We mould plastic toys and assemble them by hand. Our retailers want a radio-controlled toy quadcopter with a camera under its belly, for beginners who will fly it at home and on dry lawns.

1. Volume is 100,000 a year. Our line has no plastic welding, and our toolroom accepts side cores in a mould only where a part can't do without.
2. Over the turning propellers it fits a square of 340 mm, and it stands no more than 45 mm high. Ready to fly, with camera and battery, it weighs at most 125 g.
3. It runs on one 3.7 V lithium-polymer cell that is charged outside the aircraft. The user changes the cell without tools.
4. It hovers for at least 6 minutes on a charge, without payload.
5. On a fresh cell, full thrust is at least 1.5 times its own weight. It can also carry 10 g besides the camera, hung from the camera.
6. It flies in air of up to 40 °C, with the payload too.
7. The camera looks forward with nothing in its view, and doesn't touch a flat floor when the aircraft stands. It records on a microSD card (11 mm wide, 1 mm thick) that comes out without opening anything.
8. Lights tell front from rear, seen from above and from below.
9. If a propeller is blocked, all motors switch off within half a second. A power switch on the aircraft also stops them.
10. It survives a fall of 1 m onto a hard floor, whichever part lands first.
11. It works with our 2.4 GHz handset out to 50 m in the open.
12. A worn propeller or motor can be replaced with a screwdriver, without soldering.

**Design reasoning**

**What each rotor has to do**

I aim for 110 g, which leaves some room under the 125 g limit. In hover each rotor then carries 0.110 x 9.81 / 4 = 0.27 N, or 0.29 N with the payload. Requirement 5 asks for 0.40 N at full power.

Large, slow propellers save the battery, so I use much of the 340 mm square. The rotors sit 115 mm from the middle on the diagonals, which puts neighbours 162.6 mm apart. Propellers of 138 mm leave 24.6 mm between their discs, and the whole spans 301 mm. From the blade shape I estimate 0.48 N at 5,400 rpm for 6.3 mN m. Thrust goes with the square of speed and torque goes with thrust, so hover with the payload takes about 4,200 rpm and 6.3 x 0.294 / 0.48 = 3.9 mN m.

**Why there are gears**

A brushed coreless motor of 8.5 x 16 mm weighs 4 g and gives about 0.7 mN m for a whole flight. Driving the propeller directly needs 5.6 times that. If torque grows with mass, that means 22 g a motor and 89 g for four, which leaves 36 g of the limit for everything else. Keeping the small motor and shrinking the propeller is worse: at 0.7 mN m it comes down to 25 mm, and the ideal hover power rises 5.6 times.

So I put one spur stage between them, 11 to 73 teeth of module 0.3, which is 6.64:1. At 88% efficiency the rotor gets 0.7 x 6.64 x 0.88 = 4.1 mN m continuously, which I rate at 4.0. At the motor's 2 A limit it gets 6.6 mN m. The tooth force is then 6.6 / 10.95 = 0.6 N on a 2 mm face. With a form factor of 0.3 that bends the pinion's teeth with about 0.6 / (2 x 0.3 x 0.3) = 3 MPa, and hot PA6 bears over 10, so moulded plastic teeth will do: acetal for the gear and PA6 for the pinion. Their wear is to be tested.

The motor stands shaft up, pushed into its pod from below. The gear lies above it in an open dish, right under the propeller. The 2 mm stainless rotor shaft runs in two oil-filled bronze bushes whose middles are 9.3 mm apart. The gear pushes the upper one with about 0.84 N, or 0.17 MPa on 2 x 2.5 mm, so ball bearings would gain little. Lift pulls the shaft up until an E-clip and a steel washer bear on the lower bush. At rest the gear's hub lies on the upper one.

The propellers are polypropylene, which bends in a knock. A D-shaped bore takes the torque, and one small cross screw holds the propeller down and lets the user change it. That screw's hole is worth a side core.

**Nose between the arms**

With an arm straight ahead, its motor pod would stand in front of the belly camera. With the nose between two arms, the front pods lie more than 50° off the camera's axis.

**Arms that open downward**

Each arm has to hold four wires and a light strip. A closed tube can't be moulded with a straight pull, and wires would have to be threaded through it. I make the arm a channel that is open below and close it with a cover. A cover of tinted polycarbonate is also the lower light. A small pane in the arm's top is the upper one, and one strip between them lights both: blue in front, red behind.

The cover also has to carry load. Three screws, 29.7, 67 and 91.5 mm from the middle, make it the arm's lower flange. The middle screw's socket is round and places the cover. The outer two are slotted 0.4 mm along the arm, because two mouldings never shrink quite alike, so there only the screws' clamping carries load along the arm. Under the motor the cover swells into a bulb whose ribs hold the motor up, and a rubber foot snaps into its underside.

Deck, arms and pods are one PC/ABS moulding with walls of about 1.2 mm. The pins that form each motor's seat and lower bush seat stand in one mould half and the upper bush's pin in the other, so the halves must register closely; the gears allow their centres to be 0.1 mm out. PA6 would stand more heat, but it takes up water and swells, and the motor's seat grips by only 0.09 mm.

**Cell, board and camera in one stack**

A 500 mAh cell holds 0.5 x 3.7 = 1.85 Wh. Hover takes about 13 W, so six minutes use 1.3 Wh. A cell on the deck would mean taking off the canopy for each change. I put it in a bay in the belly, open at the tail behind a hinged door with a sprung latch. The user pulls the plug, presses the latch, lifts the door and draws the cell out by its rear corners. The bay is 7.8 mm high for a 7 mm cell, because pouches swell. A foam pad in front pushes the cell against the door.

The flight board lies over the cell on four bosses. Their screw holes are blind, with 1.5 mm of plastic left below, so no screw point reaches the cell. The camera hangs under the bay on a hook and one screw, with its card slot open at the side.

**Currents, wires and a blocked rotor**

A stopped motor would draw 3.7 / 0.68 = 5.4 A. Each motor has a shunt that the controller reads through an amplifier, and the controller holds the motor to 2 A by its duty. That limit can't tell a blocked motor: full thrust takes 2 x 6.3 / 6.6 = 1.9 A, so a fresh cell could trip it in flight, and below 2 x 0.68 = 1.36 V a blocked motor never reaches 2 A. So the controller compares the current with what the duty would drive through the motor at a standstill, duty x cell voltage / 0.68. A blocked motor draws all of that, or about 0.7 of it with a hot winding, and one at full thrust 1.9 / 5.4 = 0.35. One that stays above half for 0.2 s counts as blocked, and all four stop. A motor that starts freely should be below half after about 0.1 s. In flight no motor gets less than a tenth of full duty, so a blocked one still draws about 0.5 A, enough to read. Four motors at 2 A and 0.3 A for the rest make 8.3 A, under the cell's 10 A cut-off. The slide switch carries only the controller, lights and camera. When it is open, resistors hold the motor transistors off.

Motor and light wires run inside the arms to plugs at the board's edge, and a motor plug doesn't fit a light socket. The aerial is a quarter wave of wire, 31 mm, under the canopy.

**Putting it together**

Bushes, shafts and gears go into the pods first. With the shell on its back, motors are pressed in, panes and light strips laid in and the covers screwed on. The board follows from above. Switch, nose lamp, cell and door lie in the lower shell while the upper one is set on it and screwed. Then come camera, plugs, canopy and propellers. A worn motor comes out the same way back: canopy, lower shell and the arm's cover are unscrewed, and all leads between them unplug.

**Check against the brief**

- Size: met, 301 mm square and 39.1 mm high.
- Mass: 110 g by estimate, to be weighed.
- Cell change without tools: met. Pressing the latch 1.2 mm down strains it by 1.5 x 1.3 x 1.2 / 14.8² = 1.1%, and ABS bears about 1.5% often.
- Six minutes of hover: to be tested. By estimate it takes 70% of the cell's energy.
- Thrust: 4 x 0.48 / 1.08 = 1.78 times the weight on a fresh cell, to be tested. I expect about 1.35 near the end of the charge.
- Payload: lifted, at 1.63 times the loaded weight, but with no motor margin. Hover needs 3.9 of 4.0 mN m with the load central. Hung at the lens it would move the balance 3 mm forward, and the front pair would go slightly over its rating. So the camera has an eye on each side, level with the aircraft's middle, and the load hangs from a thread through both. A whole flight with the load there is to be tested. New arm joints and gear covers together may add only 120 x (4.0 / 3.86 - 1) = 4 g; beyond that the motors must be stronger.
- Air at 40 °C: to be tested, with the payload too. I estimate 87 °C at the motor can with it and 79 °C without. ABS should stay under 80 °C, which would keep the payload to air up to about 30 °C. PC/ABS is dearer but good for about 100 °C, which leaves 100 - 87 = 13 °C. The pods' grip is to be tested hot, and the cell measured, which must stay under 60 °C.
- Camera: met, with a narrow picture. The pods stay out of view, but the propellers turn about 21 mm above the lens and would show in the picture's upper corners if the lens saw wider than about 35°, so it is one of 30°. The card comes out at the side. The camera stands 4.5 mm off the floor, so a hard landing can still reach it.
- Lights: met by colour, from above and below. How well they show in sunlight is to be tested, and seen from ahead the red nose lamp can mislead, so lamp and nose lens must become blue.
- Blocked rotor: 0.2 s by design, at low power too, to be tested. The switch stops the motors.
- Fall of 1 m: missed. The fall brings 1.1 J. I estimate that an arm of ABS would yield at 11 N after 19 mm, which takes up only 0.1 J. PC/ABS is about a fifth stronger and brings that to 0.14 J, so landing on one pod can still break it. A stronger arm would cost flight time, so each arm must become a moulding of its own that unclips with its cover below 11 N and snaps back, with slack in its wires. That joint and its mass have to be worked out, and drops tested, since belly and camera then take the rest of the fall.
- Radio range: to be tested. The handset's protocol must be asked for first, since the board's radio has to speak it.
- Repair with a screwdriver: met for the propellers. A motor needs no soldering if the spare comes with pinion and plug fitted, but it must be drawn out of its tight seat, which is to be tested.
- Line and moulds: met, with screws, presses and snaps, no welding, and side cores only for the propellers. The hand time for 100,000 a year has still to be worked out.

The gears run in the open, so grass and grit can get in. For lawns each dish needs a cover under the propeller, whose room and mass I have yet to find.

The model below still lacks the arms that unclip, the gears' covers and the blue nose lamp and lens. I won't release it before they are settled.

design.py (build123d, millimetres) builds the pieces and their assembly, and ends with product, the parts list, where each made piece names the folder of its shop programs. Its other words: bodies: what moves as one, the first standing still; joins: how the copies of a body hold; joints: a tree, each at 0 in the pose drawn; after: joints that move first; holds_by: the pair that keeps a setting, or hand, or load; stops: copies that meet at the end of a range; couples: gears, screws, belts and cables; cables: drawn only; order: each copy with the way it comes from, and how far; show: about six seconds of the product at work; comes_out: pulls right out; limbs: a latch, tab or flap that bends as part of its piece; yearly: how many are made in a year; spec: the ratings, loads, sizes and flows of such a product; drives: what moves each axis; tools: tool points with their payload; balances: it walks, flies, swims or balances. Part 1 of 3:

FILE: design.py
"""Geared toy quadcopter with a belly camera. The nose points to -y; the aircraft's left is +x."""
import functools
import math
from bisect import bisect
from copy import deepcopy
from itertools import accumulate

from build123d import *


# ---- Layout. Arm pieces are drawn along +x, with x measured from the middle of the aircraft.
ROTOR_R = 115
GEAR_CENTRES = 12.7
MOTOR_R = ROTOR_R - GEAR_CENTRES
ARMS = {"front left": -45, "rear left": 45, "rear right": 135, "front right": 225}
BLADE_ANGLES = {"front left": 43, "rear left": 141, "rear right": 36, "front right": 137}
CLOCKWISE = ("front left", "rear right")
WALL, DRAFT, PLAY = 1.2, 1, 0.1
FLOOR, RIB_DRAFT = 1.1, 0.7
CORNER_R, ROOT_FLARE = 0.6, 0.7  # the shells' inside corners, and how far a rib's root spreads each way

# ---- Thread-forming screws, 1.7 and 1.4 mm
SCREW_D, PILOT_D, CLEAR_D, BOSS_D, HEAD_ROOM_D, PILLAR_D = 1.7, 1.35, 1.9, 3.8, 3.6, 5.6
SMALL_SCREW_D, SMALL_SCREW_L, SMALL_PILOT_D, SMALL_CLEAR_D, SMALL_BOSS_D, SMALL_HEAD_ROOM_D = 1.4, 4, 1.1, 1.6, 3.2, 3

# ---- Arm: the seam with its lens (x, z), and sections (x, half width, half flat, shoulder height, crown z)
SEAM_Z, DECK_Z = 23, 27
ARM_START, ARM_ROOT, ARM_END = 18, 34, 97.7
RIM_ROWS = [(ARM_ROOT + 2, SEAM_Z), (43, 22.7), (50, 21.8), (58, 20.1), (70, 16.7), (78, 14.5), (86, 12.5), (93, 11), (98, 9.6), (104, 8)]
ARM_ROWS = [(ARM_START, 13.3, 9.6, 2.9, 26.8), (ARM_ROOT, 9.7, 6.4, 2.9, 26.8), (42, 8.3, 5.6, 2.9, 26.6), (50, 7.1, 4.5, 2.8, 25.5),
            (58, 6.1, 3.5, 2.8, 23.8), (70, 5.1, 2.6, 2.9, 20.6), (78, 4.7, 2.3, 3, 18.1), (86, 4.7, 2.2, 3.2, 16), (90, 4.9, 2.1, 3.6, 15.8),
            (93, 5.1, 1.9, 4.6, 16.7), (95, 5.2, 1.6, 6.4, 18.4), (97, 5.2, 1.2, 10, 21.8), (98.5, 5.2, 1, 11.5, 23.2), (101, 5.1, 1, 11.8, 23.4)]
LENS_ROWS = [(ARM_ROOT, 9.6, 7, 2.5, 19.5), (42, 8.2, 5.7, 2.5, 19.4), (50, 7, 4.6, 2.4, 18.7), (58, 6, 3.7, 2.3, 17.3), (70, 5, 2.6, 2.1, 14.3),
             (78, 4.6, 2.3, 1.9, 12.1), (85, 4.6, 2.4, 1.9, 9.7), (90, 4.9, 2.9, 2, 7.6), (94, 5.2, 3.3, 2.1, 5.5), (97, 5.45, 3.5, 2.2, 3.9),
             (99.3, 5.55, 3.5, 2.2, 3.2), (MOTOR_R, 5.55, 3.5, 2.2, 3.2)]
LENS_WALL = 1.05
WINDOW, WINDOW_CORNER = [(39, -4.3), (57, -1.9), (57, 1.9), (39, 4.3)], 0.6
WINDOW_FLANGE = 0.6
# Inside an arm: two ribs (x, y of their ends) that reach below the seam, and the lower edge (x, z) of the keel
RIB_ENDS, RIB_T, RIB_DROP, RIB_RUN_OUT = ((19.6, 8.5), (59, 3.1)), 1, 1.3, 5
KEEL = [(58, 22.4), (63.5, 18.1), (69.6, 18.1), (72, 15.6), (78, 13.8), (85, 11.5), (88, 10.6), (97.2, 10.6)]
# Three screws tie each lens to its arm, on bosses that stand in sockets: x, and z of the head's seat. The first also clamps its tongue to the belly
BODY_SCREW, LENS_SCREW, POD_SCREW, LONG_SCREW_L = (29.7, 20.9), (67, 16.1), (91.5, 8.6), 6
SOCKET_DEPTH, SOCKET_WALL, TONGUE_W, TONGUE_Z, GUSSET_Y, GUSSET_END = 0.8, 0.75, 9, SEAM_Z - FLOOR, 1.8, 40
SLOT_RUN = 0.4  # the middle socket is round and places the lens; the two outer ones and their holes are this much longer along the arm

# ---- Light strip: middle (x, z), slope, sizes, pins and wire pads
STRIP_AT, STRIP_SLOPE, STRIP_L, STRIP_WIDTHS, STRIP_T = (49.5, 21.5), 7, 18, (7, 4.6), 0.8
STRIP_PINS, STRIP_HOLE_D, STRIP_PIN_D, STRIP_PIN_L, STRIP_POST_D = (-4.8, 6), 1.4, 1.1, 1.6, 2.4
STRIP_RESTS, STRIP_REST_D = (-7.4, 8), 1.8
STRIP_PAD_X, STRIP_PAD_Y = -7.4, 2.2

# ---- Pod, at the end of each arm
POD_RIM_Z, POD_TOP = RIM_ROWS[-1][1], 24.2
TUBE_R, TUBE_LEAN, TUBE_STEP = 5.5, 0.2, 0.2
DISH_R, DISH_WALL, DISH_EDGE_Z, DISH_FOOT = 12.7, 1.1, 22.3, (4.4, 15)
TOWER_R, TOWER_Z0, TOWER_Z1, TOWER_BORE = 3.7, 10.5, 22.1, 3
WEB_T, GUARD_W, GUARD_Z, GUARD_ANGLE = 1.6, (3.2, 5.4), 3.7, 44
MOTOR_D, MOTOR_L, MOTOR_TOP, MOTOR_SHAFT_D, MOTOR_SHAFT_L = 8.5, 16, 22.6, 1, 3.2  # coreless motor 8516
MOTOR_GRIP, MOTOR_PRESS, CRUSH_RIBS, CRUSH_W, PINION_ROOM_D = 1.5, 0.09, 3, 0.8, 5.6
SADDLE_R, SADDLE_ANGLES = 2.8, (-80, 0, 80)  # ribs of the lens that hold the motor up to its ledge
BUSH_D, BUSH_L, BUSH_PROUD, BUSH_PRESS = 4, 2.5, 0.1, 0.06  # sintered bush 2 x 4 x 2.5
CAP_R, CAP_DOME_R, CAP_TOP, CAP_WALL, CAP_VENT_D = 5.1, 3.9, 27.1, 1, 1.2
FOOT_R, FOOT_D, FOOT_H = 101, 6, LENS_ROWS[-1][4]
FOOT_STEM_D, FOOT_BARB_D, FOOT_BARB_H, FOOT_TIP = 3.2, 4.4, 0.7, 6.3

# ---- Gears and rotor shaft
MODULE, PINION_TEETH, GEAR_TEETH, PINION_SHIFT = 0.3, 11, 73, 0.3  # tooth counts
THINNING, DEDENDUM = (0.025, 0.06), 1.45  # pinion, gear: 0.1 of backlash, and the mesh runs with its centres 0.1 off either way
RATIO = GEAR_TEETH / PINION_TEETH
GEAR_Z, GEAR_FACE, GEAR_WEB, GEAR_RIM_R, GEAR_HUB_D = 22.9, 2, 1.4, 9.5, 5
GEAR_HOLES, GEAR_HOLE_D, GEAR_HOLE_R = 6, 5, 6.4
GEAR_GATE_D, RELIEF_D, RELIEF_DEPTH = 3.1, 4, 0.5  # the ring gate's stub on the hub, and the room for it under the propeller
PINION_H, PINION_BORE = 2.8, 0.95  # on the motor's knurled 1 mm shaft
SHAFT_D, SHAFT_PLAY, SHAFT_Z0, SHAFT_Z1, SHAFT_CHAMFER = 2, 0.03, 8.6, 32.4, 0.3
KNURL_D, KNURL_Z, GEAR_PRESS = 2.03, (22.7, 25.3), 0.06  # over the knurl's crests, which alone stretch the gear's bore, by 3%
FLAT_Y, FLAT_Z = 0.65, 27.2  # the flat that drives the propeller, and its shoulder
END_FLOAT, WASHER_T, CLIP_T, GROOVE_D, GROOVE_W = 0.2, 0.3, 0.4, 1.5, 0.45  # ISO 7089 M2, DIN 6799 1.5
GEAR_HUB_Z, GEAR_HUB_TOP = TOWER_Z1 + BUSH_PROUD, 25.8
WASHER_Z = TOWER_Z0 - BUSH_PROUD - END_FLOAT - WASHER_T
CLIP_Z = WASHER_Z - CLIP_T

# ---- Propeller: sections (x, trailing y, leading z, trailing z, camber, thickness)
PROP_R, HUB_D, HUB_Z0, HUB_Z1, HUB_BORE = 69, 7.2, 26, 33, 2.05
LEADING_Y, ROOT_CORNER, TIP_Y, TIP_ROUND, BLADE_EDGE = 3.3, (16.5, -12), -5.8, 2.5, 0.8
BLADE_ROWS = [(0, -14.6, 32.3, 26.3, 1.1, 1.5), (PROP_R + 1, -6.3, 32.1, 30.1, 0.45, 1)]
CROSS_Z, CROSS_D, CROSS_L, CROSS_SEAT, CROSS_HEAD_ROOM_D, CROSS_PILOT_D, CROSS_HOLE_D = 28.8, 1.2, 3, 2.9, 2.6, 0.95, 1  # thread-forming cross screw

# ---- Canopy: sections (y, half rim, ridge x, ridge z, valley x, valley z, crown z)
CANOPY_WALL, FACET_DEPTH = 1.55, 0.6
CANOPY_ROWS = [(-38.2, 13, 10, 28.5, 7, 28.3, 28.4), (-36.5, 17.5, 12.3, 30, 8.5, 28.8, 29), (-34.5, 19.6, 14.2, 31.3, 10, 29.3, 29.8),
               (-31.5, 21.4, 16.3, 32.5, 11.8, 30.1, 32.4), (-28, 22.8, 18, 33.2, 13.3, 30.7, 34.2), (-22, 24.3, 19.8, 33.7, 15.3, 31.6, 36.2),
               (-12, 24.9, 20.9, 33.8, 17.5, 32.9, 38.2), (-2, 24, 20.3, 33.7, 18, 33.3, 39.1), (8, 23.1, 19.6, 33.3, 17.6, 33.1, 38.7),
               (16, 23.1, 19.2, 32.5, 16.8, 32.2, 37.3), (22, 24.2, 19.6, 31, 14.5, 30.8, 34.8), (29, 25.8, 20.6, 30.6, 12, 29.6, 33),
               (35, 26.2, 20.8, 30.9, 9.5, 29.2, 31.8), (39, 24, 19, 29.8, 8, 28.7, 30), (41, 20, 16.5, 28.5, 7, 28.3, 28.6)]
WINDSCREEN = [(0, -30.8), (6, -30), (14.4, -7.5), (13.6, -3.5), (3, -1), (0, -14.5)]
FACETS = [[(11.2, -33.4), (15.6, -29.4), (19.6, -13), (14.9, -25.6)], [(0.9, 7), (9, 9), (8, 17), (0.9, 16)], [(12, 3), (15.6, 3), (15.2, 8), (11.8, 8)],
          [(11.6, 10.5), (15, 10.5), (14.2, 15.5), (11.2, 15.5)]]
CHEEK_SCOOP = [(15.8, -34.8), (18.6, -32.6), (20.5, -27.5), (21.6, -19.5), (20.6, -19.5), (19.1, -27)]
WING_VENTS = [[(16.8, y), (20.2, y + 1.4), (20.2, y + 3.4), (16.8, y + 2)] for y in (21.4, 29.2)]
FIN, FIN_T = [(24, 33.2), (24, 33.8), (32.5, 34.6), (34.5, 34.4), (37.5, 30.2), (34, 31.2)], 2
# The canopy's screws: x, y and the floor of the boss's pocket. The rear ones stand on lugs beside the tail, clear of the cell
FRONT_SCREWS, REAR_SCREWS = ([(side * x, y, z) for side in (-1, 1)] for x, y, z in ((11.4, -26.3, 26.4), (18.9, 37, 25.3)))
CANOPY_SCREWS, CANOPY_SCREW_L, CANOPY_GRIP, POCKET_DEPTH = [*FRONT_SCREWS, *REAR_SCREWS], 5, 1.4, 0.6

# ---- Body: the outlines of the shells' middles, on the +x side from nose to tail
NOSE_Y, TAIL_Y, WAIST_X, TAIL_X = -37, 37.5, 22.4, 16.8
NOSE = [(4.5, NOSE_Y), (12.4, -34.8)]
HULL = [*NOSE, (15, -26), (WAIST_X, -14), (WAIST_X, 19), (TAIL_X, 27), (TAIL_X, TAIL_Y)]
BELLY = [*NOSE, (14.1, -28.9), (17.2, -30.9), (30.9, -17.2), (WAIST_X, -3.8), (WAIST_X, 3.8), (30.9, 17.2), (TAIL_X, 31.3), (TAIL_X, TAIL_Y)]
BELLY_LEAN = [0.1, 0.1, 0.4, 0.1, 1.6, 0.6, 1.6, 0.1, 0.8]
BELLY_Z, NOSE_LENS_X, BAR_X, BAR_W = 20.2, 11, 6.2, 2.8
NOSE_VENT_Y, NOSE_VENT_Z = -31, (24.5, 25.4)  # the slanted slot in each cheek: its rear end, and its lower and upper edge there
OPENING_X, SLING_X, SLING_Y, SLING_Z, LEAD_WINDOW = 19.4, 14.6, 19, SEAM_Z - RIB_DROP, (17, 4.6, -23.6)
GATE_PAD, GATE_PAD_D = (0, 21.3), 4.4
BAY_X, BAY_FRONT, BAY_Z = 13, -20.5, 12.8
BAY_END, BAY_END_LEAN, FINGER_X = 29.5, 5, 11.5  # the bay's sides end here, on a slant that the mould shuts on, so that two fingers take the cell by its corners
BATTERY, PAD, PAD_CORNER, PAD_SQUEEZE = (25, 42, 7), (23, 3, 6.6), 1, 0.9  # cell 702540, and the foam that presses it against the door with about 3 N
HINGE_Y, HINGE_PIN_D, HINGE_PIN_L, DOOR_T, DOOR_GAP, DOOR_NOTCH, DOOR_SWING = 34, 2.2, 2.2, 1.4, 0.25, 4.6, 90
HINGE_Z = SEAM_Z + HINGE_PIN_D / 2 + PLAY
LEAD_NOTCH, CELL_LEAD = (-8.6, 17.6), (-10.4, 16.4)  # x, z of the door's cut corner and of the cell's lead
LATCH_W, LATCH_T, LATCH_ROOT, LATCH_END, LATCH_BARB, LATCH_RAMP, LATCH_SWING = 14, 1.3, 20, 39, 1.05, 30, 4.5
POWER_PLUG, POWER_LENGTHS, POWER_PITCH, POWER_RIDGES, POWER_WIRE_D = (6.4, 3.4), (6, 7.4), 2.4, (0.7, 1.2), 1.4  # BT2.0 plug and socket
CRADLE_Y, LEAD_TROUGH, PLUG_TRAVEL, LEAD_SLACK = 23.7, 4.8, 25, 5
SWITCH_X, SWITCH, SWITCH_TRAVEL, SWITCH_PITCH, KNOB = 18.3, (3.7, 8.5, 3.5), 2, 2.5, 1.5  # SS12D00G3
LAMP_Y, LAMP_Z, LAMP_PITCH = -28.6, 23.6, 2.54

# ---- Camera
CAMERA_W, CAMERA_FRONT, CAMERA_BACK, CAMERA_H, CAMERA_WALL, CAMERA_ROUND = 19, -33.5, 4.5, 8.2, 1.1, 1.5
CAMERA_TOP = BAY_Z - PLAY
CAMERA_SEAM = CAMERA_TOP - CAMERA_H / 2
BARREL_D, BARREL_L, EYE_D = 6.6, 3.5, 2.8
CAMERA_SOCKET, CAMERA_SOCKET_Y = (8.6, 4.6), -24
CAMERA_SCREWS, CAMERA_BOARD_Z, CAMERA_MOUNT_Y, CAMERA_LUG_T = [(-5.2, -29.2), (5.2, 0.2)], 7, 7.4, 1.5
LOAD_EYE_X, LOAD_EYE_D = 11.5, 2  # an eye on each side, level with the aircraft's middle, for the thread that carries a load
HOOK_W, HOOK_Y, HOOK_REACH, CARD_Y = 10, -15.7, 1.6, -12

# ---- Flight board, and its sockets (x and y of the mouth, the way it faces). Only leads that may change places have the same plug
BOARD, BOARD_CORNER, BOARD_T, BOARD_Z, BOARD_HOLE_D = (30, 36), 2, 1, 27.2, 1.6
BOARD_TOP = BOARD_Z + BOARD_T
BOARD_SCREWS = [(x, y) for x in (-12, 12) for y in (-15, 15)]
PIN_HOLE_D, POWER_HOLE_D = 0.5, 1.15
VOLTS, MOTOR_OHMS, MOTOR_LIMIT = 3.7, 0.68, 2  # the cell, a motor's winding, and the amps to which the controller holds each motor
PITCH, SOCKET_L, SOCKET_H, SOCKET_PINS_BACK, PLUG_PROUD = 1.25, 5.5, 3.5, 4.45, 1.2  # Molex PicoBlade: two ways for the motors, three for the camera
SH_PITCH, SH_L, SH_H, SH_PROUD, SH_SET_BACK = 1, 4.25, 2.9, 2, 0.7  # JST SH: two ways for the lights, three for the switch
SIDES = {name: (1 if abs(a) < 90 else -1, 1 if 0 < a < 180 else -1) for name, a in ARMS.items()}
MOTOR_SOCKETS = {name: (sx * BOARD[0] / 2, sy * 8.5, 90 - sx * 90) for name, (sx, sy) in SIDES.items()}
LIGHT_SOCKETS = {name: (sx * (BOARD[0] / 2 - SH_SET_BACK), sy * 2.95, 90 - sx * 90) for name, (sx, sy) in SIDES.items()}
LAMP_SOCKET, CAMERA_LEAD_SOCKET, SWITCH_SOCKET = (-5.5, SH_SET_BACK - BOARD[1] / 2, -90), (5, -BOARD[1] / 2, -90), (6.2, BOARD[1] / 2 - SH_SET_BACK, 90)
POWER_PADS, AERIAL_PAD, AERIAL_L, AERIAL_H = [(-4.6, 15), (0, 15)], (0, -14.5), 31, 6

UP = (Align.CENTER, Align.CENTER, Align.MIN)
CUT = Mode.SUBTRACT
LEAN = math.tan(math.radians(DRAFT))


# ---------------------------------------------------------------- shapes that several pieces share
def along(rows, x):
    """The row at x, on curves that pass through the given rows and never overshoot them."""
    rates = [[(v - u) / (b[0] - a[0]) for u, v in zip(a, b)] for a, b in zip(rows, rows[1:])]
    slopes = [rates[0], *([2 * p * q / (p + q) if p * q > 0 else 0 for p, q in zip(a, b)] for a, b in zip(rates, rates[1:])), rates[-1]]
    x = min(max(x, rows[0][0]), rows[-1][0])
    k = min(bisect([row[0] for row in rows], x), len(rows) - 1) - 1
    h = rows[k + 1][0] - rows[k][0]
    t = (x - rows[k][0]) / h
    return [(1 + 2 * t) * (1 - t) ** 2 * a + t * (1 - t) ** 2 * h * p + t * t * (3 - 2 * t) * b + t * t * (t - 1) * h * q
            for a, b, p, q in zip(rows[k], rows[k + 1], slopes[k], slopes[k + 1])]


def stations(rows, start, end, count):
    """Places from start to end along the surface, closer together near both ends, where a loft would ripple."""
    fine = [start + (end - start) * k / 2000 for k in range(2001)]
    table = [along(rows, x) for x in fine]
    run = [0, *accumulate(math.hypot(b[0] - a[0], max(abs(v - u) for u, v in zip(a[1:], b[1:]))) for a, b in zip(table, table[1:]))]
    shares = [0.1 * t + 0.45 * (1 - math.cos(math.pi * t)) for t in (k / (count - 1) for k in range(1, count - 1))]
    return [start, *(fine[bisect(run, run[-1] * share)] for share in shares), end]


def steepness(rows, x, column):
    """How much thicker a wall measures across a section where that column slopes."""
    return math.hypot(1, (along(rows, x + 0.5)[column] - along(rows, x - 0.5)[column]))


def both_sides(half):
    return [*half, *((-x, y) for x, y in reversed(half) if x)]


def inset(points, depth):
    """An anticlockwise outline moved inward, by one depth or by a depth for each edge."""
    depths = depth if isinstance(depth, list) else [depth] * len(points)
    lines = []
    for (ax, ay), (bx, by), d in zip(points, [*points[1:], points[0]], depths):
        length = math.hypot(bx - ax, by - ay)
        nx, ny = (ay - by) / length, (bx - ax) / length
        lines.append((nx, ny, nx * ax + ny * ay + d))
    return [((c * f - b * g) / (a * f - b * e), (a * g - c * e) / (a * f - b * e)) for (a, b, c), (e, f, g) in zip([lines[-1], *lines], lines)]


def prism(points, z0, z1, top=None):
    """An outline from z0 to z1, or a straight loft from it to the outline top."""
    wires = [Wire.make_polygon([(x, y, z) for x, y in outline]) for outline, z in ((points, z0), (top or points, z1))]
    return Solid.make_loft(wires, ruled=True) if top else Solid.extrude(Face(wires[0]), (0, 0, z1 - z0))


def block(x0, x1, y0, y1, z0, z1, draft=0):
    """A block that stands on z0 and narrows by its draft toward z1, which may lie above or below."""
    base = [(x0, y0), (x1, y0), (x1, y1), (x0, y1)]
    return prism(base, z0, z1, inset(base, abs(z1 - z0) * math.tan(math.radians(draft))) if draft else None)


def post(d, z0, z1, draft=0):
    """A round post or hole, d across at z1, that widens by its draft toward its root at z0."""
    plane, h = Plane((0, 0, z0), z_dir=(0, 0, z1 - z0)), abs(z1 - z0)
    return Solid.make_cone(d / 2 + h * math.tan(math.radians(draft)), d / 2, h, plane) if draft else Solid.make_cylinder(d / 2, h, plane)


def wall_of(points, t):
    """An outline (x, z) that stands upright, t thick about y = 0."""
    return Solid.extrude(Face(Wire.make_polygon([(x, -t / 2, z) for x, z in points])), (0, t, 0))


def turned(profile, at=0.0):
    """A solid of revolution through (radius, z) points, about the upright axis at x = at."""
    return Solid.revolve(Face(Wire.make_polygon([(at + r, 0, z) for r, z in profile])), 360, Axis((at, 0, 0), (0, 0, 1)))


def bore(d, z0, z1, lead=0.3, draft=0):
    """A hole from its mouth at z0 to z1, with a lead-in chamfer; with draft, d is its size half way."""
    way, taper = math.copysign(1, z1 - z0), abs(z1 - z0) / 2 * math.tan(math.radians(draft))
    return turned([(0, z0 - way * PLAY), (d / 2 + taper + lead + PLAY, z0 - way * PLAY), (d / 2 + taper, z0 + way * lead), (d / 2 - taper, z1), (0, z1)])


def slotted(shape):
    """A post or hole on the upright axis, drawn out along x."""
    ends = [shape.split(Plane.YZ, keep) for keep in (Keep.BOTTOM, Keep.TOP)]
    middle = Solid.extrude(ends[0].faces().filter_by(Plane.YZ)[0], (SLOT_RUN, 0, 0))
    return Pos(-SLOT_RUN / 2, 0) * ends[0].fuse(middle, Pos(SLOT_RUN, 0) * ends[1])


def rim_z(x):
    return along(RIM_ROWS, x)[1]


@functools.cache
def under_rim(lift=0.0, reach=30.0):
    """All that lies under the seam between an arm and its lens."""
    (x0, z0), (x1, z1) = RIM_ROWS[0], RIM_ROWS[-1]
    curve = Edge.make_spline([Vector(x, -reach, z + lift) for x, z in RIM_ROWS], [Vector(1, 0, 0), Vector(1, 0, 0)])
    corners = [Vector(x, -reach, z) for x, z in ((x1, z1 + lift), (200, z1 + lift), (200, -30), (-200, -30), (-200, z0 + lift), (x0, z0 + lift))]
    return Solid.extrude(Face(Wire([curve, *(Edge.make_line(a, b) for a, b in zip(corners, corners[1:]))])), (0, 2 * reach, 0))


def channel_half(rows, x, wall):
    """One side of an arm's or a lens's section: a drafted flank, a round shoulder and half the flat. It runs past the seam."""
    _, half, flat, rise, crown = along(rows, x)
    way = 1 if rows is ARM_ROWS else -1
    sunk = wall * steepness(rows, x, 4)
    half, flat, rise, crown = half - wall, flat - 0.35 * wall, rise - 0.55 * sunk, crown - way * sunk
    base, knee = rim_z(x) - way * (2 + wall), crown - way * rise
    flank = lambda z: Vector(x, half - way * (z - rim_z(x)) * 2 * LEAN, z)
    wide = flank(knee).Y - flat
    shoulder = [flank(knee), flank(knee + way * 0.5 * rise), Vector(x, flat + 0.5 * wide, crown - way * 0.06 * rise), Vector(x, flat, crown)]
    return flank(base), shoulder


def channel_section(rows, x, wall):
    base, shoulder = channel_half(rows, x, wall)
    other = lambda p: Vector(p.X, -p.Y, p.Z)
    return Wire([Edge.make_line(base, shoulder[0]), Edge.make_bezier(*shoulder), Edge.make_line(shoulder[-1], other(shoulder[-1])),
                 Edge.make_bezier(*map(other, shoulder[::-1])), Edge.make_line(other(shoulder[0]), other(base)), Edge.make_line(other(base), base)])


@functools.cache
def arm_skin(wall=0.0, start=ARM_START, end=ARM_ROWS[-1][0], count=36):
    """The arm's outer body, or with wall the room in it."""
    return Solid.make_loft([channel_section(ARM_ROWS, x, wall) for x in stations(ARM_ROWS, start, end, count)])


@functools.cache
def lens_skin(wall=0.0):
    """The lens's outer body with the bulb round the motor, or with wall the room in it."""
    trough = Solid.make_loft([channel_section(LENS_ROWS, x, wall) for x in stations(LENS_ROWS, ARM_ROOT + 2 * PLAY + wall, MOTOR_R, 26)])
    base, shoulder = channel_half(LENS_ROWS, MOTOR_R, wall)
    low, high = Vector(MOTOR_R, 0, shoulder[-1].Z), Vector(MOTOR_R, 0, base.Z)
    side = Wire([Edge.make_line(base, shoulder[0]), Edge.make_bezier(*shoulder), Edge.make_line(shoulder[-1], low), Edge.make_line(low, high), Edge.make_line(high, base)])
    return trough.fuse(Solid.revolve(Face(side), 180, Axis(low, (0, 0, -1))))


def canopy_section(y, wall):
    """Across the canopy: flank, cheek, ridge, valley, the dome, and the same again."""
    _, rim, ridge, ridge_z, valley, valley_z, crown = along(CANOPY_ROWS, y)
    sunk = lambda column: wall * steepness(CANOPY_ROWS, y, column)
    rim, ridge, ridge_z, valley, valley_z, crown = rim - 1.05 * sunk(1), ridge - 0.3 * wall, ridge_z - 1.05 * sunk(3), valley - 0.4 * wall, valley_z - 1.2 * sunk(5), crown - sunk(6)
    base, arch = DECK_Z - 1 - wall, valley_z + (crown - valley_z) * 4 / 3
    shoulder = (rim - 0.22 * (rim - ridge), base + 0.62 * (ridge_z - base))
    flank = [(rim, base), (rim - 0.04 * (rim - ridge), base + 0.35 * (ridge_z - base)), shoulder]
    cheek = [shoulder, (ridge + 0.45 * (rim - ridge), ridge_z - 0.13 * (ridge_z - base)), (ridge, ridge_z)]
    slope = [(ridge, ridge_z), (valley, valley_z)]
    dome = [(valley, valley_z), (0.72 * valley, arch), (-0.72 * valley, arch), (-valley, valley_z)]
    curves = [flank, cheek, slope, dome, *([(-x, z) for x, z in reversed(curve)] for curve in (slope, cheek, flank))]
    return Wire([*(Edge.make_bezier(*(Vector(x, y, z) for x, z in curve)) for curve in curves), Edge.make_line((-rim, y, base), (rim, y, base))])


@functools.cache
def canopy_skin(wall=0.0):
    """The canopy's outer body, or with wall the room in it."""
    return Solid.make_loft([canopy_section(y, wall) for y in stations(CANOPY_ROWS, CANOPY_ROWS[0][0] + wall, CANOPY_ROWS[-1][0] - wall, 34)])


def blade_arc(row, side):
    """Three points of a blade section's upper (1), middle (0) or lower (-1) line, from behind its round nose to past its trailing edge."""
    x, trailing, leading_z, trailing_z, camber, thickness = row
    leading = LEADING_Y - BLADE_EDGE / 2
    return [Vector(x, leading, leading_z + side * BLADE_EDGE / 2), Vector(x, (leading + trailing) / 2, (leading_z + trailing_z) / 2 + camber + side * thickness / 2),
            Vector(x, trailing, trailing_z + side * BLADE_EDGE / 2)]


def blade_section(row):
    upper, lower = blade_arc(row, 1), blade_arc(row, -1)
    nose = Edge.make_three_point_arc(lower[0], Vector(row[0], LEADING_Y, row[2]), upper[0])
    return Wire([Edge.make_three_point_arc(*upper), Edge.make_line(upper[2], lower[2]), Edge.make_three_point_arc(*lower[::-1]), nose])


def spur_outline(teeth, thinning, shift=0.0):
    """Involute teeth of 20 degrees; one tooth points along +x."""
    pressure = math.radians(20)
    pitch, involute = MODULE * teeth / 2, lambda a: math.tan(a) - a
    base, tip, root = pitch * math.cos(pressure), pitch + MODULE * (1 + shift), pitch - MODULE * (DEDENDUM - shift)
    at_base = (MODULE * (math.pi / 2 + 2 * shift * math.tan(pressure)) - thinning) / (2 * pitch) + involute(pressure)
    half = lambda r: at_base - involute(math.acos(min(base / r, 1)))
    point = lambda r, a: Vector(r * math.cos(a), r * math.sin(a))
    radii, edges = (root, pitch + MODULE * shift * 0.5, tip), []
    for a, b in ((2 * math.pi * k / teeth, 2 * math.pi * (k + 1) / teeth) for k in range(teeth)):
        rising, falling = [point(r, a - half(r)) for r in radii], [point(r, a + half(r)) for r in reversed(radii)]
        edges += [Edge.make_three_point_arc(*rising), Edge.make_line(rising[-1], falling[0]), Edge.make_three_point_arc(*falling),
                  Edge.make_line(falling[-1], point(root, b - half(root)))]
    return Face(Wire(edges))


def crown_band(low, high, reach=10):
    """The layer between two depths under the arm's crown, along the window."""
    xs = [WINDOW[0][0] - 2 + 2 * k for k in range(12)]
    top, bottom = ([Vector(x, -reach, along(ARM_ROWS, x)[4] - depth * steepness(ARM_ROWS, x, 4)) for x in xs] for depth in (high, low))
    side = Wire([Edge.make_spline(top), Edge.make_line(top[-1], bottom[-1]), Edge.make_spline(bottom[::-1]), Edge.make_line(bottom[0], top[0])])
    return Solid.extrude(Face(side), (0, 2 * reach, 0))


STRIP_PLACE = Pos(STRIP_AT[0], 0, STRIP_AT[1]) * Rot(0, STRIP_SLOPE, 0) * Pos(0, 0, -STRIP_T / 2)
STRIP_PIN_SPOTS, STRIP_REST_SPOTS = ([(STRIP_PLACE * Pos(x, 0, STRIP_T / 2)).position for x in xs] for xs in (STRIP_PINS, STRIP_RESTS))
ARM_END_FACE = Plane((ARM_END, 0, POD_RIM_Z), z_dir=(-1, 0, -LEAN))
BAY_END_FACE = Plane((0, BAY_END, BAY_Z), z_dir=(0, -1, math.tan(math.radians(BAY_END_LEAN))))
DECK_UNDER, BELLY_FLOOR, BAY_FLOOR, SLING_FLOOR = DECK_Z - FLOOR, BELLY_Z + FLOOR, BAY_Z + FLOOR, SLING_Z + FLOOR
DOOR_IN, DOOR_OUT = HINGE_Y - DOOR_T / 2, HINGE_Y + DOOR_T / 2
CELL_FRONT = DOOR_IN - BATTERY[1]
BULKHEAD_Y = CELL_FRONT - PAD[1] + PAD_SQUEEZE
CRADLE_X, SOCKET_BACK = POWER_PLUG[0] / 2 + PLAY + WALL, TAIL_Y - POWER_LENGTHS[1]
# The screws in a lens's trough: x, seat, length, and the diameters of boss, pilot, clearance hole and head room
ARM_SCREWS = [(*LENS_SCREW, SMALL_SCREW_L, SMALL_BOSS_D, SMALL_PILOT_D, SMALL_CLEAR_D, SMALL_HEAD_ROOM_D), (*POD_SCREW, LONG_SCREW_L, BOSS_D, PILOT_D, CLEAR_D, HEAD_ROOM_D)]


def window_outline(depth=0.0):
    """The pane's outline through the whole arm, moved inward by depth."""
    face = Face(Wire.make_polygon([(x, y, 18) for x, y in inset(WINDOW, depth)]))
    return Solid.extrude(face.fillet_2d(WINDOW_CORNER - depth, face.vertices()), (0, 0, DECK_Z + 1 - 18))


def rib_outline(side, play=0.0):
    """One of an arm's two ribs from above, or with play its slot."""
    (x0, y0), (x1, y1) = RIB_ENDS
    half = RIB_T / 2 + play
    return [(x0, side * y0 - half), (x1, side * y1 - half), (x1, side * y1 + half), (x0, side * y0 + half)]


def arm_rib(side):
    return prism(inset(rib_outline(side), 0.04), 18, DECK_Z, inset(rib_outline(side), -0.06))


def arm_ceiling(x, y):
    """The height of the room in an arm."""
    shoulder = Edge.make_bezier(*channel_half(ARM_ROWS, x, WALL)[1])
    return along([(p.Y, p.Z) for p in (shoulder @ (1 - k / 10) for k in range(11))], abs(y))[1]


def rib_root(start, end, half, ceiling, count=2):
    """The fillets each side of a rib that runs from start to end (x, y) under a ceiling, and is twice half thick at the deck's top."""
    sections, sunk = [], 0.05  # its edges lie just inside rib and ceiling
    for middle in (Vector(start) + (Vector(end) - Vector(start)) * k / (count - 1) for k in range(count)):
        x, y = middle.X, middle.Y
        flank = half - sunk - (DECK_Z - ceiling(x, y) + ROOT_FLARE) * LEAN * RIB_DRAFT / DRAFT
        arcs = []
        for side in (-1, 1):
            corner, toe = (Vector(x, y + side * w, ceiling(x, y + side * w) + sunk) for w in (flank, flank + ROOT_FLARE))
            arcs.append(Edge.make_bezier(corner - Vector(0, 0, (toe - corner).length), corner, toe))
        over = [arcs[0] @ 1, *(Vector(x, (arc @ 1).Y, ceiling(x, y) + WALL / 2) for arc in arcs), arcs[1] @ 1]
        sections.append(Wire([Edge.make_line(arcs[1] @ 0, arcs[0] @ 0), arcs[0], *(Edge.make_line(a, b) for a, b in zip(over, over[1:])), arcs[1]]))
    return Solid.make_loft(sections)


def rib_roots(ceiling, count=2):
    """Of both ribs, as far as half way up their run-out."""
    ends = [RIB_ENDS[0], along(RIB_ENDS, RIB_ENDS[1][0] - RIB_RUN_OUT / 2)]
    return [rib_root(*((x, side * y) for x, y in ends), RIB_T / 2 + 0.06, ceiling, count) for side in (-1, 1)]


def rib_slots():
    """Where the ribs pass through the end walls of belly and lens."""
    return [prism(rib_outline(side, 2 * PLAY), SLING_Z - PLAY, DECK_Z).intersect(block(ARM_ROOT - 3, ARM_ROOT + 2, -10, 10, 0, DECK_Z)).solid() for side in (-1, 1)]


def belly_notch():
    """Where both ribs and the lens's tongue between them pass the belly's end wall."""
    slots = rib_slots()
    half = abs(slots[0].center().Y)
    return block(ARM_ROOT - 1.5, ARM_ROOT + 1, -half, half, SLING_Z - PLAY, DECK_Z).fuse(*slots)


def cradle(wall=0.0):
    """The trough in the tail that holds the battery socket above the cell's way, or with wall the room in it, which has a slot for each of the socket's ridges."""
    body, ridge, ahead, behind = CRADLE_X - WALL, CRADLE_X - WALL + POWER_RIDGES[0], SOCKET_BACK - PLAY, SOCKET_BACK + POWER_RIDGES[1] + PLAY
    room = both_sides([(LEAD_TROUGH / 2, CRADLE_Y), (LEAD_TROUGH / 2, ahead), (ridge, ahead), (ridge, behind), (body, behind), (body, TAIL_Y - WALL - PLAY + 2 * wall)])
    outline, z0, z1 = inset(room, wall - WALL), SLING_Z + wall * FLOOR / WALL, DECK_Z - 0.3 + wall
    return prism(outline, z0, z1, inset(outline, (z0 - z1) * LEAN * RIB_DRAFT / DRAFT))


def nose_vent(side, z):
    """The cheek beside the nose lens, from the seam up to z."""
    return block(*sorted((side * NOSE_LENS_X, side * TAIL_X)), NOSE_Y, NOSE_VENT_Y, SEAM_Z, z)


def hull(wall=0.0):
    """The middle of the upper shell, or with wall the room under its deck."""
    outline, z0, z1 = inset(both_sides(HULL), wall), SEAM_Z - wall, DECK_Z - wall * FLOOR / WALL
    return prism(inset(outline, (z0 - SEAM_Z) * LEAN), z0, z1, inset(outline, (z1 - SEAM_Z) * LEAN))


def belly(wall=0.0):
    """The shallow pan of the lower shell, or with wall the room in it."""
    leans = [*BELLY_LEAN, 0.1, *reversed(BELLY_LEAN), 0.1]
    outline = lambda z: inset(both_sides(BELLY), [wall * math.hypot(1, k / (SEAM_Z - BELLY_Z)) + k * (SEAM_Z - z) / (SEAM_Z - BELLY_Z) for k in leans])
    z0, z1 = BELLY_Z + wall * FLOOR / WALL, SEAM_Z + wall / 4
    return prism(outline(z0), z0, z1, outline(z1))


def bay(wall=0.0):
    """The battery bay, or with wall the room in it, which is open at the tail."""
    z0, z1 = BAY_Z + wall * FLOOR / WALL, SEAM_Z + wall / 4 if wall else BELLY_Z + FLOOR / 2
    outline = lambda x, y: [(-x, y), (x, y), (x, TAIL_Y + 1), (-x, TAIL_Y + 1)]
    side, front = BAY_X + WALL - wall, BAY_FRONT + wall
    spread = lambda z: (z - BAY_FLOOR) * LEAN
    trough = prism(outline(side + spread(z0), front - spread(z0)), z0, z1, outline(side + spread(z1), front - spread(z1)))
    return trough if wall else trough.split(BAY_END_FACE)


def bay_rooms():
    """The rooms of the cell and of the camera's hook, with rounded corners. The bulkhead between them keeps the cell off the hook"""
    bulkhead = block(-BAY_X - WALL, BAY_X + WALL, BULKHEAD_Y - FLOOR, BULKHEAD_Y, BAY_FLOOR, SEAM_Z + 1, RIB_DRAFT)
    corners = lambda room: room.edges().filter_by(lambda e: e.center().Z < SEAM_Z and e.center().Y < TAIL_Y)
    return [room.fillet(CORNER_R, corners(room)) for room in bay(WALL).cut(bulkhead).solids()]


def dish(wall=0.0):
    """The cone under the gear, or with wall the room in it."""
    (r0, z0), grow = DISH_FOOT, wall * 1.4
    slope = (DISH_EDGE_Z - z0) / (DISH_R - r0)
    return turned([(0, z0 + grow), (r0, z0 + grow), (DISH_R - wall, DISH_EDGE_Z + grow - wall * slope), (DISH_R - wall, POD_TOP + wall), (0, POD_TOP + wall)], ROTOR_R)


def outboard(z1):
    """The gear's side of the motor housing, up to z1; its face leans so that the mould can part on it."""
    side = Wire.make_polygon([(x, -20, z) for x, z in ((MOTOR_R - 0.7, 0), (140, 0), (140, z1), (MOTOR_R - 0.7 + z1 * 4 * LEAN, z1))])
    return Solid.extrude(Face(side), (0, 40, 0))


def camera_half(way, wall=0.0):
    """The upper (1) or lower (-1) half of the camera with its barrel, or with wall the room in it."""
    with BuildPart() as half:
        with BuildSketch(Plane.XY.offset(CAMERA_SEAM)):
            with Locations((0, (CAMERA_FRONT + CAMERA_BACK) / 2)):
                RectangleRounded(CAMERA_W - 2 * wall, CAMERA_BACK - CAMERA_FRONT - 2 * wall, 2 * CAMERA_ROUND - wall)
        extrude(amount=CAMERA_H / 2 - wall, dir=(0, 0, 1), taper=2 * DRAFT)
        fillet(half.edges().group_by(Axis.Z)[-1], CAMERA_ROUND - wall)
        with BuildSketch(Plane.XY.offset(CAMERA_SEAM)) as barrel:
            tip, r = CAMERA_FRONT - BARREL_L + wall, BARREL_D / 2 - wall
            Polygon((0, tip), (r - 0.7, tip), (r, tip + 0.7), (r, CAMERA_FRONT + 2), (0, CAMERA_FRONT + 2), align=None)
        revolve(axis=Axis((0, 0, CAMERA_SEAM), (0, -1, 0)), revolution_arc=180)
    return half.part if way > 0 else half.part.mirror(Plane.XY.offset(CAMERA_SEAM))


# ---------------------------------------------------------------- airframe
def gear_room(z0, z1):
    """The gear lifts straight out of this."""
    return Pos(ROTOR_R, 0) * post(2 * (DISH_R - DISH_WALL) - 0.2, z1, z0, DRAFT)


@functools.cache
def arm_with_pod():
    """An arm, still solid, that flows into its pod: motor housing with a hood over the pinion, gear dish and bearing tower."""
    waist = DISH_FOOT[1] + 0.7
    with BuildPart() as pod:
        add(dish())
        add(dish(DISH_WALL), mode=CUT)
        add(turned([(0, POD_RIM_Z), (TUBE_R, POD_RIM_Z), (TUBE_R - TUBE_LEAN, POD_TOP), (0, POD_TOP)], MOTOR_R))
        with Locations((MOTOR_R, 0, POD_TOP)):
            Cone(CAP_DOME_R, CAP_DOME_R - 0.2, CAP_TOP - POD_TOP, align=UP)
        fillet(pod.edges().sort_by(Axis.Z)[-1], 1.2)
        add(turned([(0, POD_TOP), (CAP_R, POD_TOP), (CAP_R - 0.7 * 2 * LEAN, POD_TOP + 0.7), (CAP_R - 0.3, POD_TOP + 1), (0, POD_TOP + 1)], MOTOR_R))
        collar = turned([(0, POD_RIM_Z), (TUBE_R + TUBE_STEP, POD_RIM_Z), (TUBE_R + TUBE_STEP + 1.6 * TUBE_LEAN, POD_TOP), (0, POD_TOP)], MOTOR_R)
        add(Part(collar.intersect(outboard(DISH_EDGE_Z + 0.6))).cut(dish(DISH_WALL / 2)))
        add(turned([(0, TOWER_Z0), (TOWER_R - 0.5, TOWER_Z0), (TOWER_R - 0.15, TOWER_Z0 + 0.5), (TOWER_R, waist), (TOWER_R - 0.4, TOWER_Z1), (0, TOWER_Z1)], ROTOR_R))
        add(block(MOTOR_R + 4, ROTOR_R - 2, -WEB_T / 2, WEB_T / 2, DISH_EDGE_Z - 2, TOWER_Z0 + 0.8, DRAFT).cut(dish(DISH_WALL / 2)))
        add(arm_skin())
        add(under_rim(), mode=CUT)
        # Two guards hang over the bulb of the lens
        low, high = ([(0, -w / 2), (10, -w / 2), (10, w / 2), (0, w / 2)] for w in GUARD_W)
        r = TUBE_R + TUBE_STEP
        hood = turned([(r + 0.15, GUARD_Z), (r + 1.05, GUARD_Z), (r + 1.45, DISH_EDGE_Z + 0.2), (r - 0.5, DISH_EDGE_Z + 0.2), (r - 0.5, POD_RIM_Z + PLAY), (r + 0.07, POD_RIM_Z + PLAY)])
        guard = hood.intersect(prism(low, GUARD_Z, DISH_EDGE_Z + 0.2, high)).solid()
        for side in (-1, 1):
            add((Pos(MOTOR_R, 0) * Rot(0, 0, side * GUARD_ANGLE) * guard).cut(dish(DISH_WALL / 2)))
        add(Pos(MOTOR_R, 0) * post(CAP_VENT_D, POD_TOP, CAP_TOP), mode=CUT)
        # Seats of the motor (three tapered crush ribs that lead it into a ring), the pinion, the gear and the bushes
        seat, grip, mouth = (MOTOR_D - MOTOR_PRESS) / 2, MOTOR_TOP - MOTOR_GRIP, POD_RIM_Z + 2
        relief = turned([(0, mouth), (seat + 0.3, mouth), (seat + 0.09, grip), (seat - 0.1, grip + 0.3), (0, grip + 0.3)])
        ribs = [Rot(0, 0, 360 * k / CRUSH_RIBS) * block(seat - 1, TUBE_R, -CRUSH_W / 2 - 0.1, CRUSH_W / 2 + 0.1, grip + 0.3, mouth, DRAFT) for k in range(CRUSH_RIBS)]
        with Locations((MOTOR_R, 0)):
            add(turned([(0, POD_RIM_Z), (seat + 0.37, POD_RIM_Z), (seat + 0.32, mouth), (seat + 0.15, mouth + 0.8), (seat, grip), (seat, MOTOR_TOP), (0, MOTOR_TOP)]), mode=CUT)
            add(relief.cut(*ribs), mode=CUT)
            add(post(PINION_ROOM_D - 0.2, MOTOR_TOP, CAP_TOP - CAP_WALL, 2 * DRAFT), mode=CUT)
        add(gear_room(MOTOR_TOP - 0.2, CAP_TOP), mode=CUT)
        with Locations((ROTOR_R, 0)):
            add([post(TOWER_BORE, z, DISH_FOOT[1] + DISH_WALL * 0.7, DRAFT) for z in (TOWER_Z0, TOWER_Z1)], mode=CUT)
            add(bore(BUSH_D - BUSH_PRESS, TOWER_Z0, TOWER_Z0 + BUSH_L - BUSH_PROUD), mode=CUT)
            add(bore(BUSH_D - BUSH_PRESS, TOWER_Z1, TOWER_Z1 - BUSH_L + BUSH_PROUD), mode=CUT)
    return pod.part


@functools.cache
def arm_frame():
    """What stiffens an arm from inside: two ribs past the window, a keel, and the bosses for the lens"""
    end = RIB_ENDS[1][0]
    run_out = wall_of([(end - RIB_RUN_OUT, 10), (end + 1, 10), (end + 1, SEAM_Z), (end - RIB_RUN_OUT, rim_z(end - RIB_RUN_OUT) - RIB_DROP - 0.3)], 20)
    with BuildPart() as frame:
        add([arm_rib(-1), arm_rib(1)])
        add([under_rim(-RIB_DROP), run_out], mode=CUT)
        (x0, _), (x1, _) = KEEL[0], KEEL[-1]
        keel = block(x0, x1, -RIB_T / 2 - 0.15, RIB_T / 2 + 0.15, DECK_Z, POD_RIM_Z, RIB_DRAFT)
        add(keel.intersect(wall_of([*KEEL, (x1, DECK_Z), (x0, DECK_Z)], 4)))
        for x, seat, _, boss, *_ in ARM_SCREWS:
            add(Pos(x, 0) * post(boss, DECK_Z, seat + FLOOR, DRAFT))
        add(arm_skin(WALL / 2), mode=Mode.INTERSECT)
    return frame.part


def hollow_arm():
    """An arm with its pod, hollowed, with its window, ribs and bosses."""
    hollow = arm_skin(WALL, ARM_START + 4, ARM_END + 0.4, 32).split(ARM_END_FACE).cut(Pos(MOTOR_R, 0) * post(2 * TUBE_R + PLAY, POD_TOP, POD_RIM_Z, DRAFT))
    roots = [*rib_roots(arm_ceiling, 16), rib_root((KEEL[0][0] + 1.5, 0), (POD_SCREW[0], 0), RIB_T / 2 + 0.15, arm_ceiling, 14)]
    with BuildPart() as arm:
        add(arm_with_pod())
        add(hollow.cut(*roots), mode=CUT)
        add(window_outline(), mode=CUT)
        add(arm_frame())
        for x, seat, length, _, pilot, *_ in ARM_SCREWS:
            add(Pos(x, 0) * bore(pilot, seat + FLOOR, seat + length + 0.5, draft=RIB_DRAFT), mode=CUT)
    return arm.part


def deck_room():
    """The room under the deck, with rounded corners; the arms' ribs run on through it."""
    with BuildPart() as room:
        add(hull(WALL))
        fillet(room.edges().group_by(Axis.Z)[-1], CORNER_R)
        with PolarLocations(0, 4, 45):
            add([*rib_roots(lambda x, y: DECK_UNDER), arm_rib(-1), arm_rib(1)], mode=CUT)
    return room.part


def make_upper_shell():
    """Deck, four ribbed arms with their pods, and the sling that carries the flight board and roofs the battery."""
    arm = hollow_arm()
    with BuildPart() as shell:
        add(hull())
        with PolarLocations(0, 4, 45):
            add(arm_skin(WALL / 2, ARM_START + 2, ARM_ROOT, 8), mode=CUT)
        add([Rot(0, 0, angle) * deepcopy(arm) for angle in ARMS.values()])
        add(deck_room(), mode=CUT)
        # Notches for the nose lens and the vents beside it
        with BuildPart(mode=CUT):
            add(block(-NOSE_LENS_X - PLAY, NOSE_LENS_X + PLAY, NOSE_Y - 1, NOSE_Y + 4.5, SEAM_Z, DECK_UNDER))
            add([nose_vent(side, NOSE_VENT_Z[1]) for side in (-1, 1)])
            with BuildSketch(Plane.XY.offset(DECK_UNDER - 0.5)):
                RectangleRounded(2 * OPENING_X, 2 * SLING_Y, 2)
                with Locations((0, LEAD_WINDOW[2])):
                    RectangleRounded(*LEAD_WINDOW[:2], 1.5)
            extrude(amount=2)
            add(block(-BAY_X, BAY_X, HINGE_Y, TAIL_Y + 1, SEAM_Z, HINGE_Z + DOOR_T / 2 + 0.02))
        with BuildPart():
            # The sling across the opening, whose walls take the arms' ribs, and the bosses
            with BuildSketch(Plane.YZ) as sling:
                lean, outer = (DECK_UNDER - SLING_Z) * LEAN, SLING_Y + WALL
                corners = [(outer, DECK_UNDER), (SLING_Y - lean, SLING_FLOOR)]
                Polygon(*both_sides([(outer - 0.6, SLING_Z), (outer - lean, SLING_Z + 0.6), corners[0], (outer + 0.8, DECK_UNDER), (outer + 0.8, DECK_Z - 0.5),
                                     (SLING_Y, DECK_Z - 0.5), (SLING_Y, DECK_UNDER), corners[1]]), align=None)
                fillet([sling.vertices().sort_by_distance((y, z, 0))[0] for y, z in both_sides(corners)], CORNER_R)
            extrude(amount=SLING_X, both=True)
            with Locations(GATE_PAD):
                add(post(GATE_PAD_D, DECK_Z, BOARD_Z))
            with PolarLocations(BODY_SCREW[0], 4, 45):
                add(post(BOSS_D, DECK_Z - WALL / 2, SEAM_Z, DRAFT))
            with Locations(*BOARD_SCREWS):
                add(post(SMALL_BOSS_D, SLING_FLOOR, BOARD_Z, DRAFT))
            with Locations(*FRONT_SCREWS):
                add(post(PILLAR_D, 0, -CANOPY_GRIP))
            with Locations(*REAR_SCREWS):
                add(post(PILLAR_D + 0.2, SEAM_Z - REAR_SCREWS[0][2], POCKET_DEPTH, DRAFT))
            # Ribs that hold down the lamp and the switch, pads that close the door's bearings, and the socket's cradle with a lead-in for the cell
            add(block(-2, 2, LAMP_Y - 1.1, LAMP_Y + 0.1, DECK_UNDER, LAMP_Z + 2))
            for side in (-1, 1):
                y = side * SWITCH_PITCH / 2
                add(block(SWITCH_X + 0.6, WAIST_X - WALL / 2, y - FLOOR / 2, y + FLOOR / 2, DECK_Z - 0.3, BELLY_FLOOR + SWITCH[2] + 2 * PLAY))
                add(block(*sorted((side * BAY_X, side * (TAIL_X - WALL / 2))), HINGE_Y - 1, HINGE_Y + 1, DECK_UNDER, HINGE_Z + HINGE_PIN_D / 2 + PLAY))
            add(cradle().split(Plane((0, TAIL_Y - 1.3, SLING_Z), z_dir=(0, -0.5, 1))))
        # The screws' holes, the pockets of the canopy's bosses and the room in the cradle
        with BuildPart(mode=CUT):
            with PolarLocations(BODY_SCREW[0], 4, 45):
                add(bore(PILOT_D, SEAM_Z, DECK_Z, draft=RIB_DRAFT))
            with Locations(*BOARD_SCREWS):
                add(bore(SMALL_PILOT_D, BOARD_Z, BOARD_TOP - SMALL_SCREW_L - 1, draft=RIB_DRAFT))  # blind, so that no point can reach the cell
            with Locations(*REAR_SCREWS):
                add(post(HEAD_ROOM_D, SEAM_Z - REAR_SCREWS[0][2], -CANOPY_GRIP))
            with Locations(*CANOPY_SCREWS):
                add([bore(BOSS_D + 2 * PLAY, POCKET_DEPTH, 0), post(CLEAR_D, -CANOPY_GRIP, 0)])
            add(cradle(WALL))
    return shell.part

def make_canopy():
    """The dome between two side ridges, with sunk facets, a scoop in each cheek, vents on its rear wings and a tail fin."""
    with BuildPart() as canopy:
        add(canopy_skin())
        with BuildSketch(Plane.YZ):
            Polygon(*FIN, align=None)
        extrude(amount=FIN_T / 2, both=True)
        panels = [*FACETS, CHEEK_SCOOP, *WING_VENTS]
        outlines = [both_sides(WINDSCREEN), *panels, *([(-x, y) for x, y in reversed(panel)] for panel in panels)]
        for outline in outlines:
            add(prism(outline, DECK_Z, 45).cut(canopy_skin(FACET_DEPTH)), mode=CUT)
        add(canopy_skin(CANOPY_WALL), mode=CUT)
        split(bisect_by=Plane.XY.offset(DECK_Z))
        for x, y, z in CANOPY_SCREWS:
            add((Pos(x, y) * post(BOSS_D, 45, z, DRAFT / 2)).intersect(canopy_skin(CANOPY_WALL - 0.4)))
            add(Pos(x, y) * post(BOSS_D, DECK_Z, z))
        with Locations(*CANOPY_SCREWS):
            add(bore(PILOT_D, 0, CANOPY_SCREW_L - CANOPY_GRIP + 0.5), mode=CUT)
        add(block(-2, 2, HINGE_Y - 0.7, HINGE_Y + 0.7, DECK_Z + 4, SLING_FLOOR + POWER_PLUG[1] + PLAY, DRAFT))  # holds the battery socket down
    return canopy.part


def make_lower_shell():
    """Belly pan with the battery bay, its latch, the nose bars and the seats of switch, lamp and camera."""
    with BuildPart() as shell:
        add(belly())
        add(bay())
        fillet(shell.edges().filter_by_position(Axis.Z, BELLY_Z - PLAY, BELLY_Z + PLAY).filter_by(lambda e: e.length > 2 * BAY_X and e.center().Y < BAY_END), CORNER_R)
        pan = belly(WALL)
        add(pan.fillet(CORNER_R, pan.edges().group_by(Axis.Z)[0]), mode=CUT)
        for side in (-1, 1):  # the bay's walls rise to the sling, and at the tail to two forks for the door's pins
            x0, x1 = sorted((side * BAY_X, side * (BAY_X + WALL + 0.2)))
            add(block(x0, x1, -SLING_Y + 4, TAIL_Y - WALL / 2, BELLY_FLOOR - 0.3, SLING_Z - PLAY))
            fork = HINGE_PIN_D / 2 + PLAY + 1
            add(block(x0, x1, HINGE_Y - fork, HINGE_Y + fork, SLING_Z - PLAY, HINGE_Z + HINGE_PIN_D / 2, DRAFT))
        with BuildSketch(Plane.YZ):
            with Locations((HINGE_Y, HINGE_Z + 1)):
                SlotCenterToCenter(2, HINGE_PIN_D + 2 * PLAY, rotation=90)
        extrude(amount=BAY_X + HINGE_PIN_L, both=True, mode=CUT)
        add(bay_rooms(), mode=CUT)
        add(bay(WALL).split(Plane.XY.offset(BELLY_FLOOR)), mode=CUT)
        add(block(-FINGER_X, FINGER_X, BAY_END - 1, DOOR_IN, BAY_Z, BAY_FLOOR))
        with PolarLocations(BODY_SCREW[0], 4, 45):  # pads under the lenses' tongues
            add(post(PILLAR_D + 1, BELLY_FLOOR - 0.3, TONGUE_Z))
            add(post(HEAD_ROOM_D, BELLY_Z, BODY_SCREW[1]), mode=CUT)
            add(post(CLEAR_D, BELLY_Z, DECK_Z), mode=CUT)
        with PolarLocations(0, 4, 45):  # the ribs and tongues pass these notches, which locate the shells
            add(belly_notch(), mode=CUT)
        # The nose: its window, two bars in front of the lens and two ribs behind it
        add(block(-NOSE_LENS_X - PLAY, NOSE_LENS_X + PLAY, NOSE_Y - 1, NOSE_Y + 4.5, BELLY_FLOOR, DECK_Z), mode=CUT)
        for side in (-1, 1):
            bar = nose_band(side * BAR_X - BAR_W / 2, side * BAR_X + BAR_W / 2, 0.1, 1.1)
            add(prism(bar, BELLY_FLOOR, DECK_UNDER - PLAY, inset(bar, 0.05)))
            add(prism(nose_band(side * BAR_X - 0.6, side * BAR_X + 0.6, 2.5, 4.2), BELLY_FLOOR, BELLY_FLOOR + 2.5))
        for side in (-1, 1):  # the slanted sill of the vent in each cheek
            sill = Plane((0, NOSE[1][1], SEAM_Z), z_dir=(0, NOSE_VENT_Z[0] - SEAM_Z, NOSE[1][1] - NOSE_VENT_Y))
            outline = both_sides(BELLY)
            wall = prism(outline, SEAM_Z, DECK_Z, inset(outline, 0.1)).cut(prism(inset(outline, WALL), SEAM_Z, DECK_Z, inset(outline, WALL - 0.1)))
            add((Pos(0, -PLAY) * nose_vent(side, DECK_Z)).intersect(wall).solid().split(sill))
        # Cradle of the nose lamp, with a slot for its flange and a ledge for its legs
        add(block(-3, 3, LAMP_Y - 2.3, LAMP_Y + 1.1, BELLY_FLOOR, LAMP_Z))
        with Locations(Pos(0, LAMP_Y, LAMP_Z) * Rot(90, 0, 0)):
            add(post(3.2, 0, 3), mode=CUT)
            add(post(4, -PLAY, 1.1), mode=CUT)
        add(block(-2, 2, LAMP_Y, LAMP_Y + 1.1, LAMP_Z - 0.27, LAMP_Z), mode=CUT)
        # Pocket and slot of the switch
        with Locations((SWITCH_X, 0, BELLY_FLOOR)):
            Box(SWITCH[0] + 2.1, SWITCH[1] + 2.1, 1.5, align=UP)
            Box(SWITCH[0] + 3 * PLAY, SWITCH[1] + 3 * PLAY, 3, align=UP, mode=CUT)
            Box(KNOB + 0.8, KNOB + SWITCH_TRAVEL + 0.8, 4, mode=CUT)
        with Locations(*((x, y) for x, y, _ in FRONT_SCREWS)):  # a driver reaches the canopy's front screws through these
            add(post(HEAD_ROOM_D, BAY_Z, SEAM_Z), mode=CUT)
        # The door's latch: a tongue of the floor that dips under the door, with a square barb, a ramp and a tab to press
        add(block(-LATCH_W / 2 - 1.1, LATCH_W / 2 + 1.1, LATCH_ROOT, LATCH_END, BAY_Z, BAY_FLOOR), mode=CUT)
        with BuildSketch(Plane.YZ):
            face, top, low = DOOR_OUT + PLAY / 2, BAY_Z + LATCH_BARB, BAY_Z - LATCH_T
            toe = face + 0.4 + LATCH_BARB / math.tan(math.radians(LATCH_RAMP))
            Polygon((LATCH_ROOT - 2, BAY_Z), (LATCH_ROOT, BAY_FLOOR - LATCH_T), (DOOR_IN - 1, low), (LATCH_END, low), (LATCH_END, BAY_Z), (toe, BAY_Z), (face + 0.4, top), (face, top), (face, BAY_Z),
                    (DOOR_IN - 1, BAY_Z), (LATCH_ROOT, BAY_FLOOR), (LATCH_ROOT - 2, BAY_FLOOR), align=None)
        extrude(amount=LATCH_W / 2, both=True)
        # The camera's slot, boss and lead hole
        add(block(-HOOK_W / 2 - PLAY, HOOK_W / 2 + PLAY, HOOK_Y - HOOK_REACH - 1.4, HOOK_Y + PLAY, BAY_Z, BAY_FLOOR + CORNER_R), mode=CUT)
        with Locations((0, CAMERA_MOUNT_Y)):
            add(post(BOSS_D, BAY_Z, CAMERA_SEAM, DRAFT))
            add(bore(PILOT_D, CAMERA_SEAM, BAY_Z), mode=CUT)
        with BuildSketch(Plane.XY.offset(BELLY_Z)):
            with Locations((CAMERA_LEAD_SOCKET[0] - 1, CAMERA_SOCKET_Y)):
                RectangleRounded(7, 3.6, 1)
        extrude(amount=FLOOR, mode=CUT)
    return shell.part


def nose_band(x0, x1, front, back):
    """A stretch of the nose's outline from x0 to x1, between two depths behind it."""
    (xa, ya), (xb, yb) = NOSE
    xs = [x0, *(x for x in (-xa, xa) if x0 < x < x1), x1]
    y = lambda x: ya + max(abs(x) - xa, 0) * (yb - ya) / (xb - xa)
    return [*((x, y(x) + front) for x in xs), *((x, y(x) + back) for x in reversed(xs))]


def make_nose_lens():
    with BuildPart() as lens:
        outline = nose_band(-NOSE_LENS_X, NOSE_LENS_X, 0.1, 2.4)
        add(prism(outline, BELLY_FLOOR, DECK_UNDER - PLAY, inset(outline, 0.05)))
        for side in (-1, 1):  # the bars lie in these grooves
            groove = nose_band(side * BAR_X - BAR_W / 2 - PLAY, side * BAR_X + BAR_W / 2 + PLAY, -1, 1.2)
            add(prism(groove, BELLY_FLOOR, DECK_UNDER, inset(groove, -0.05)), mode=CUT)
    return lens.part
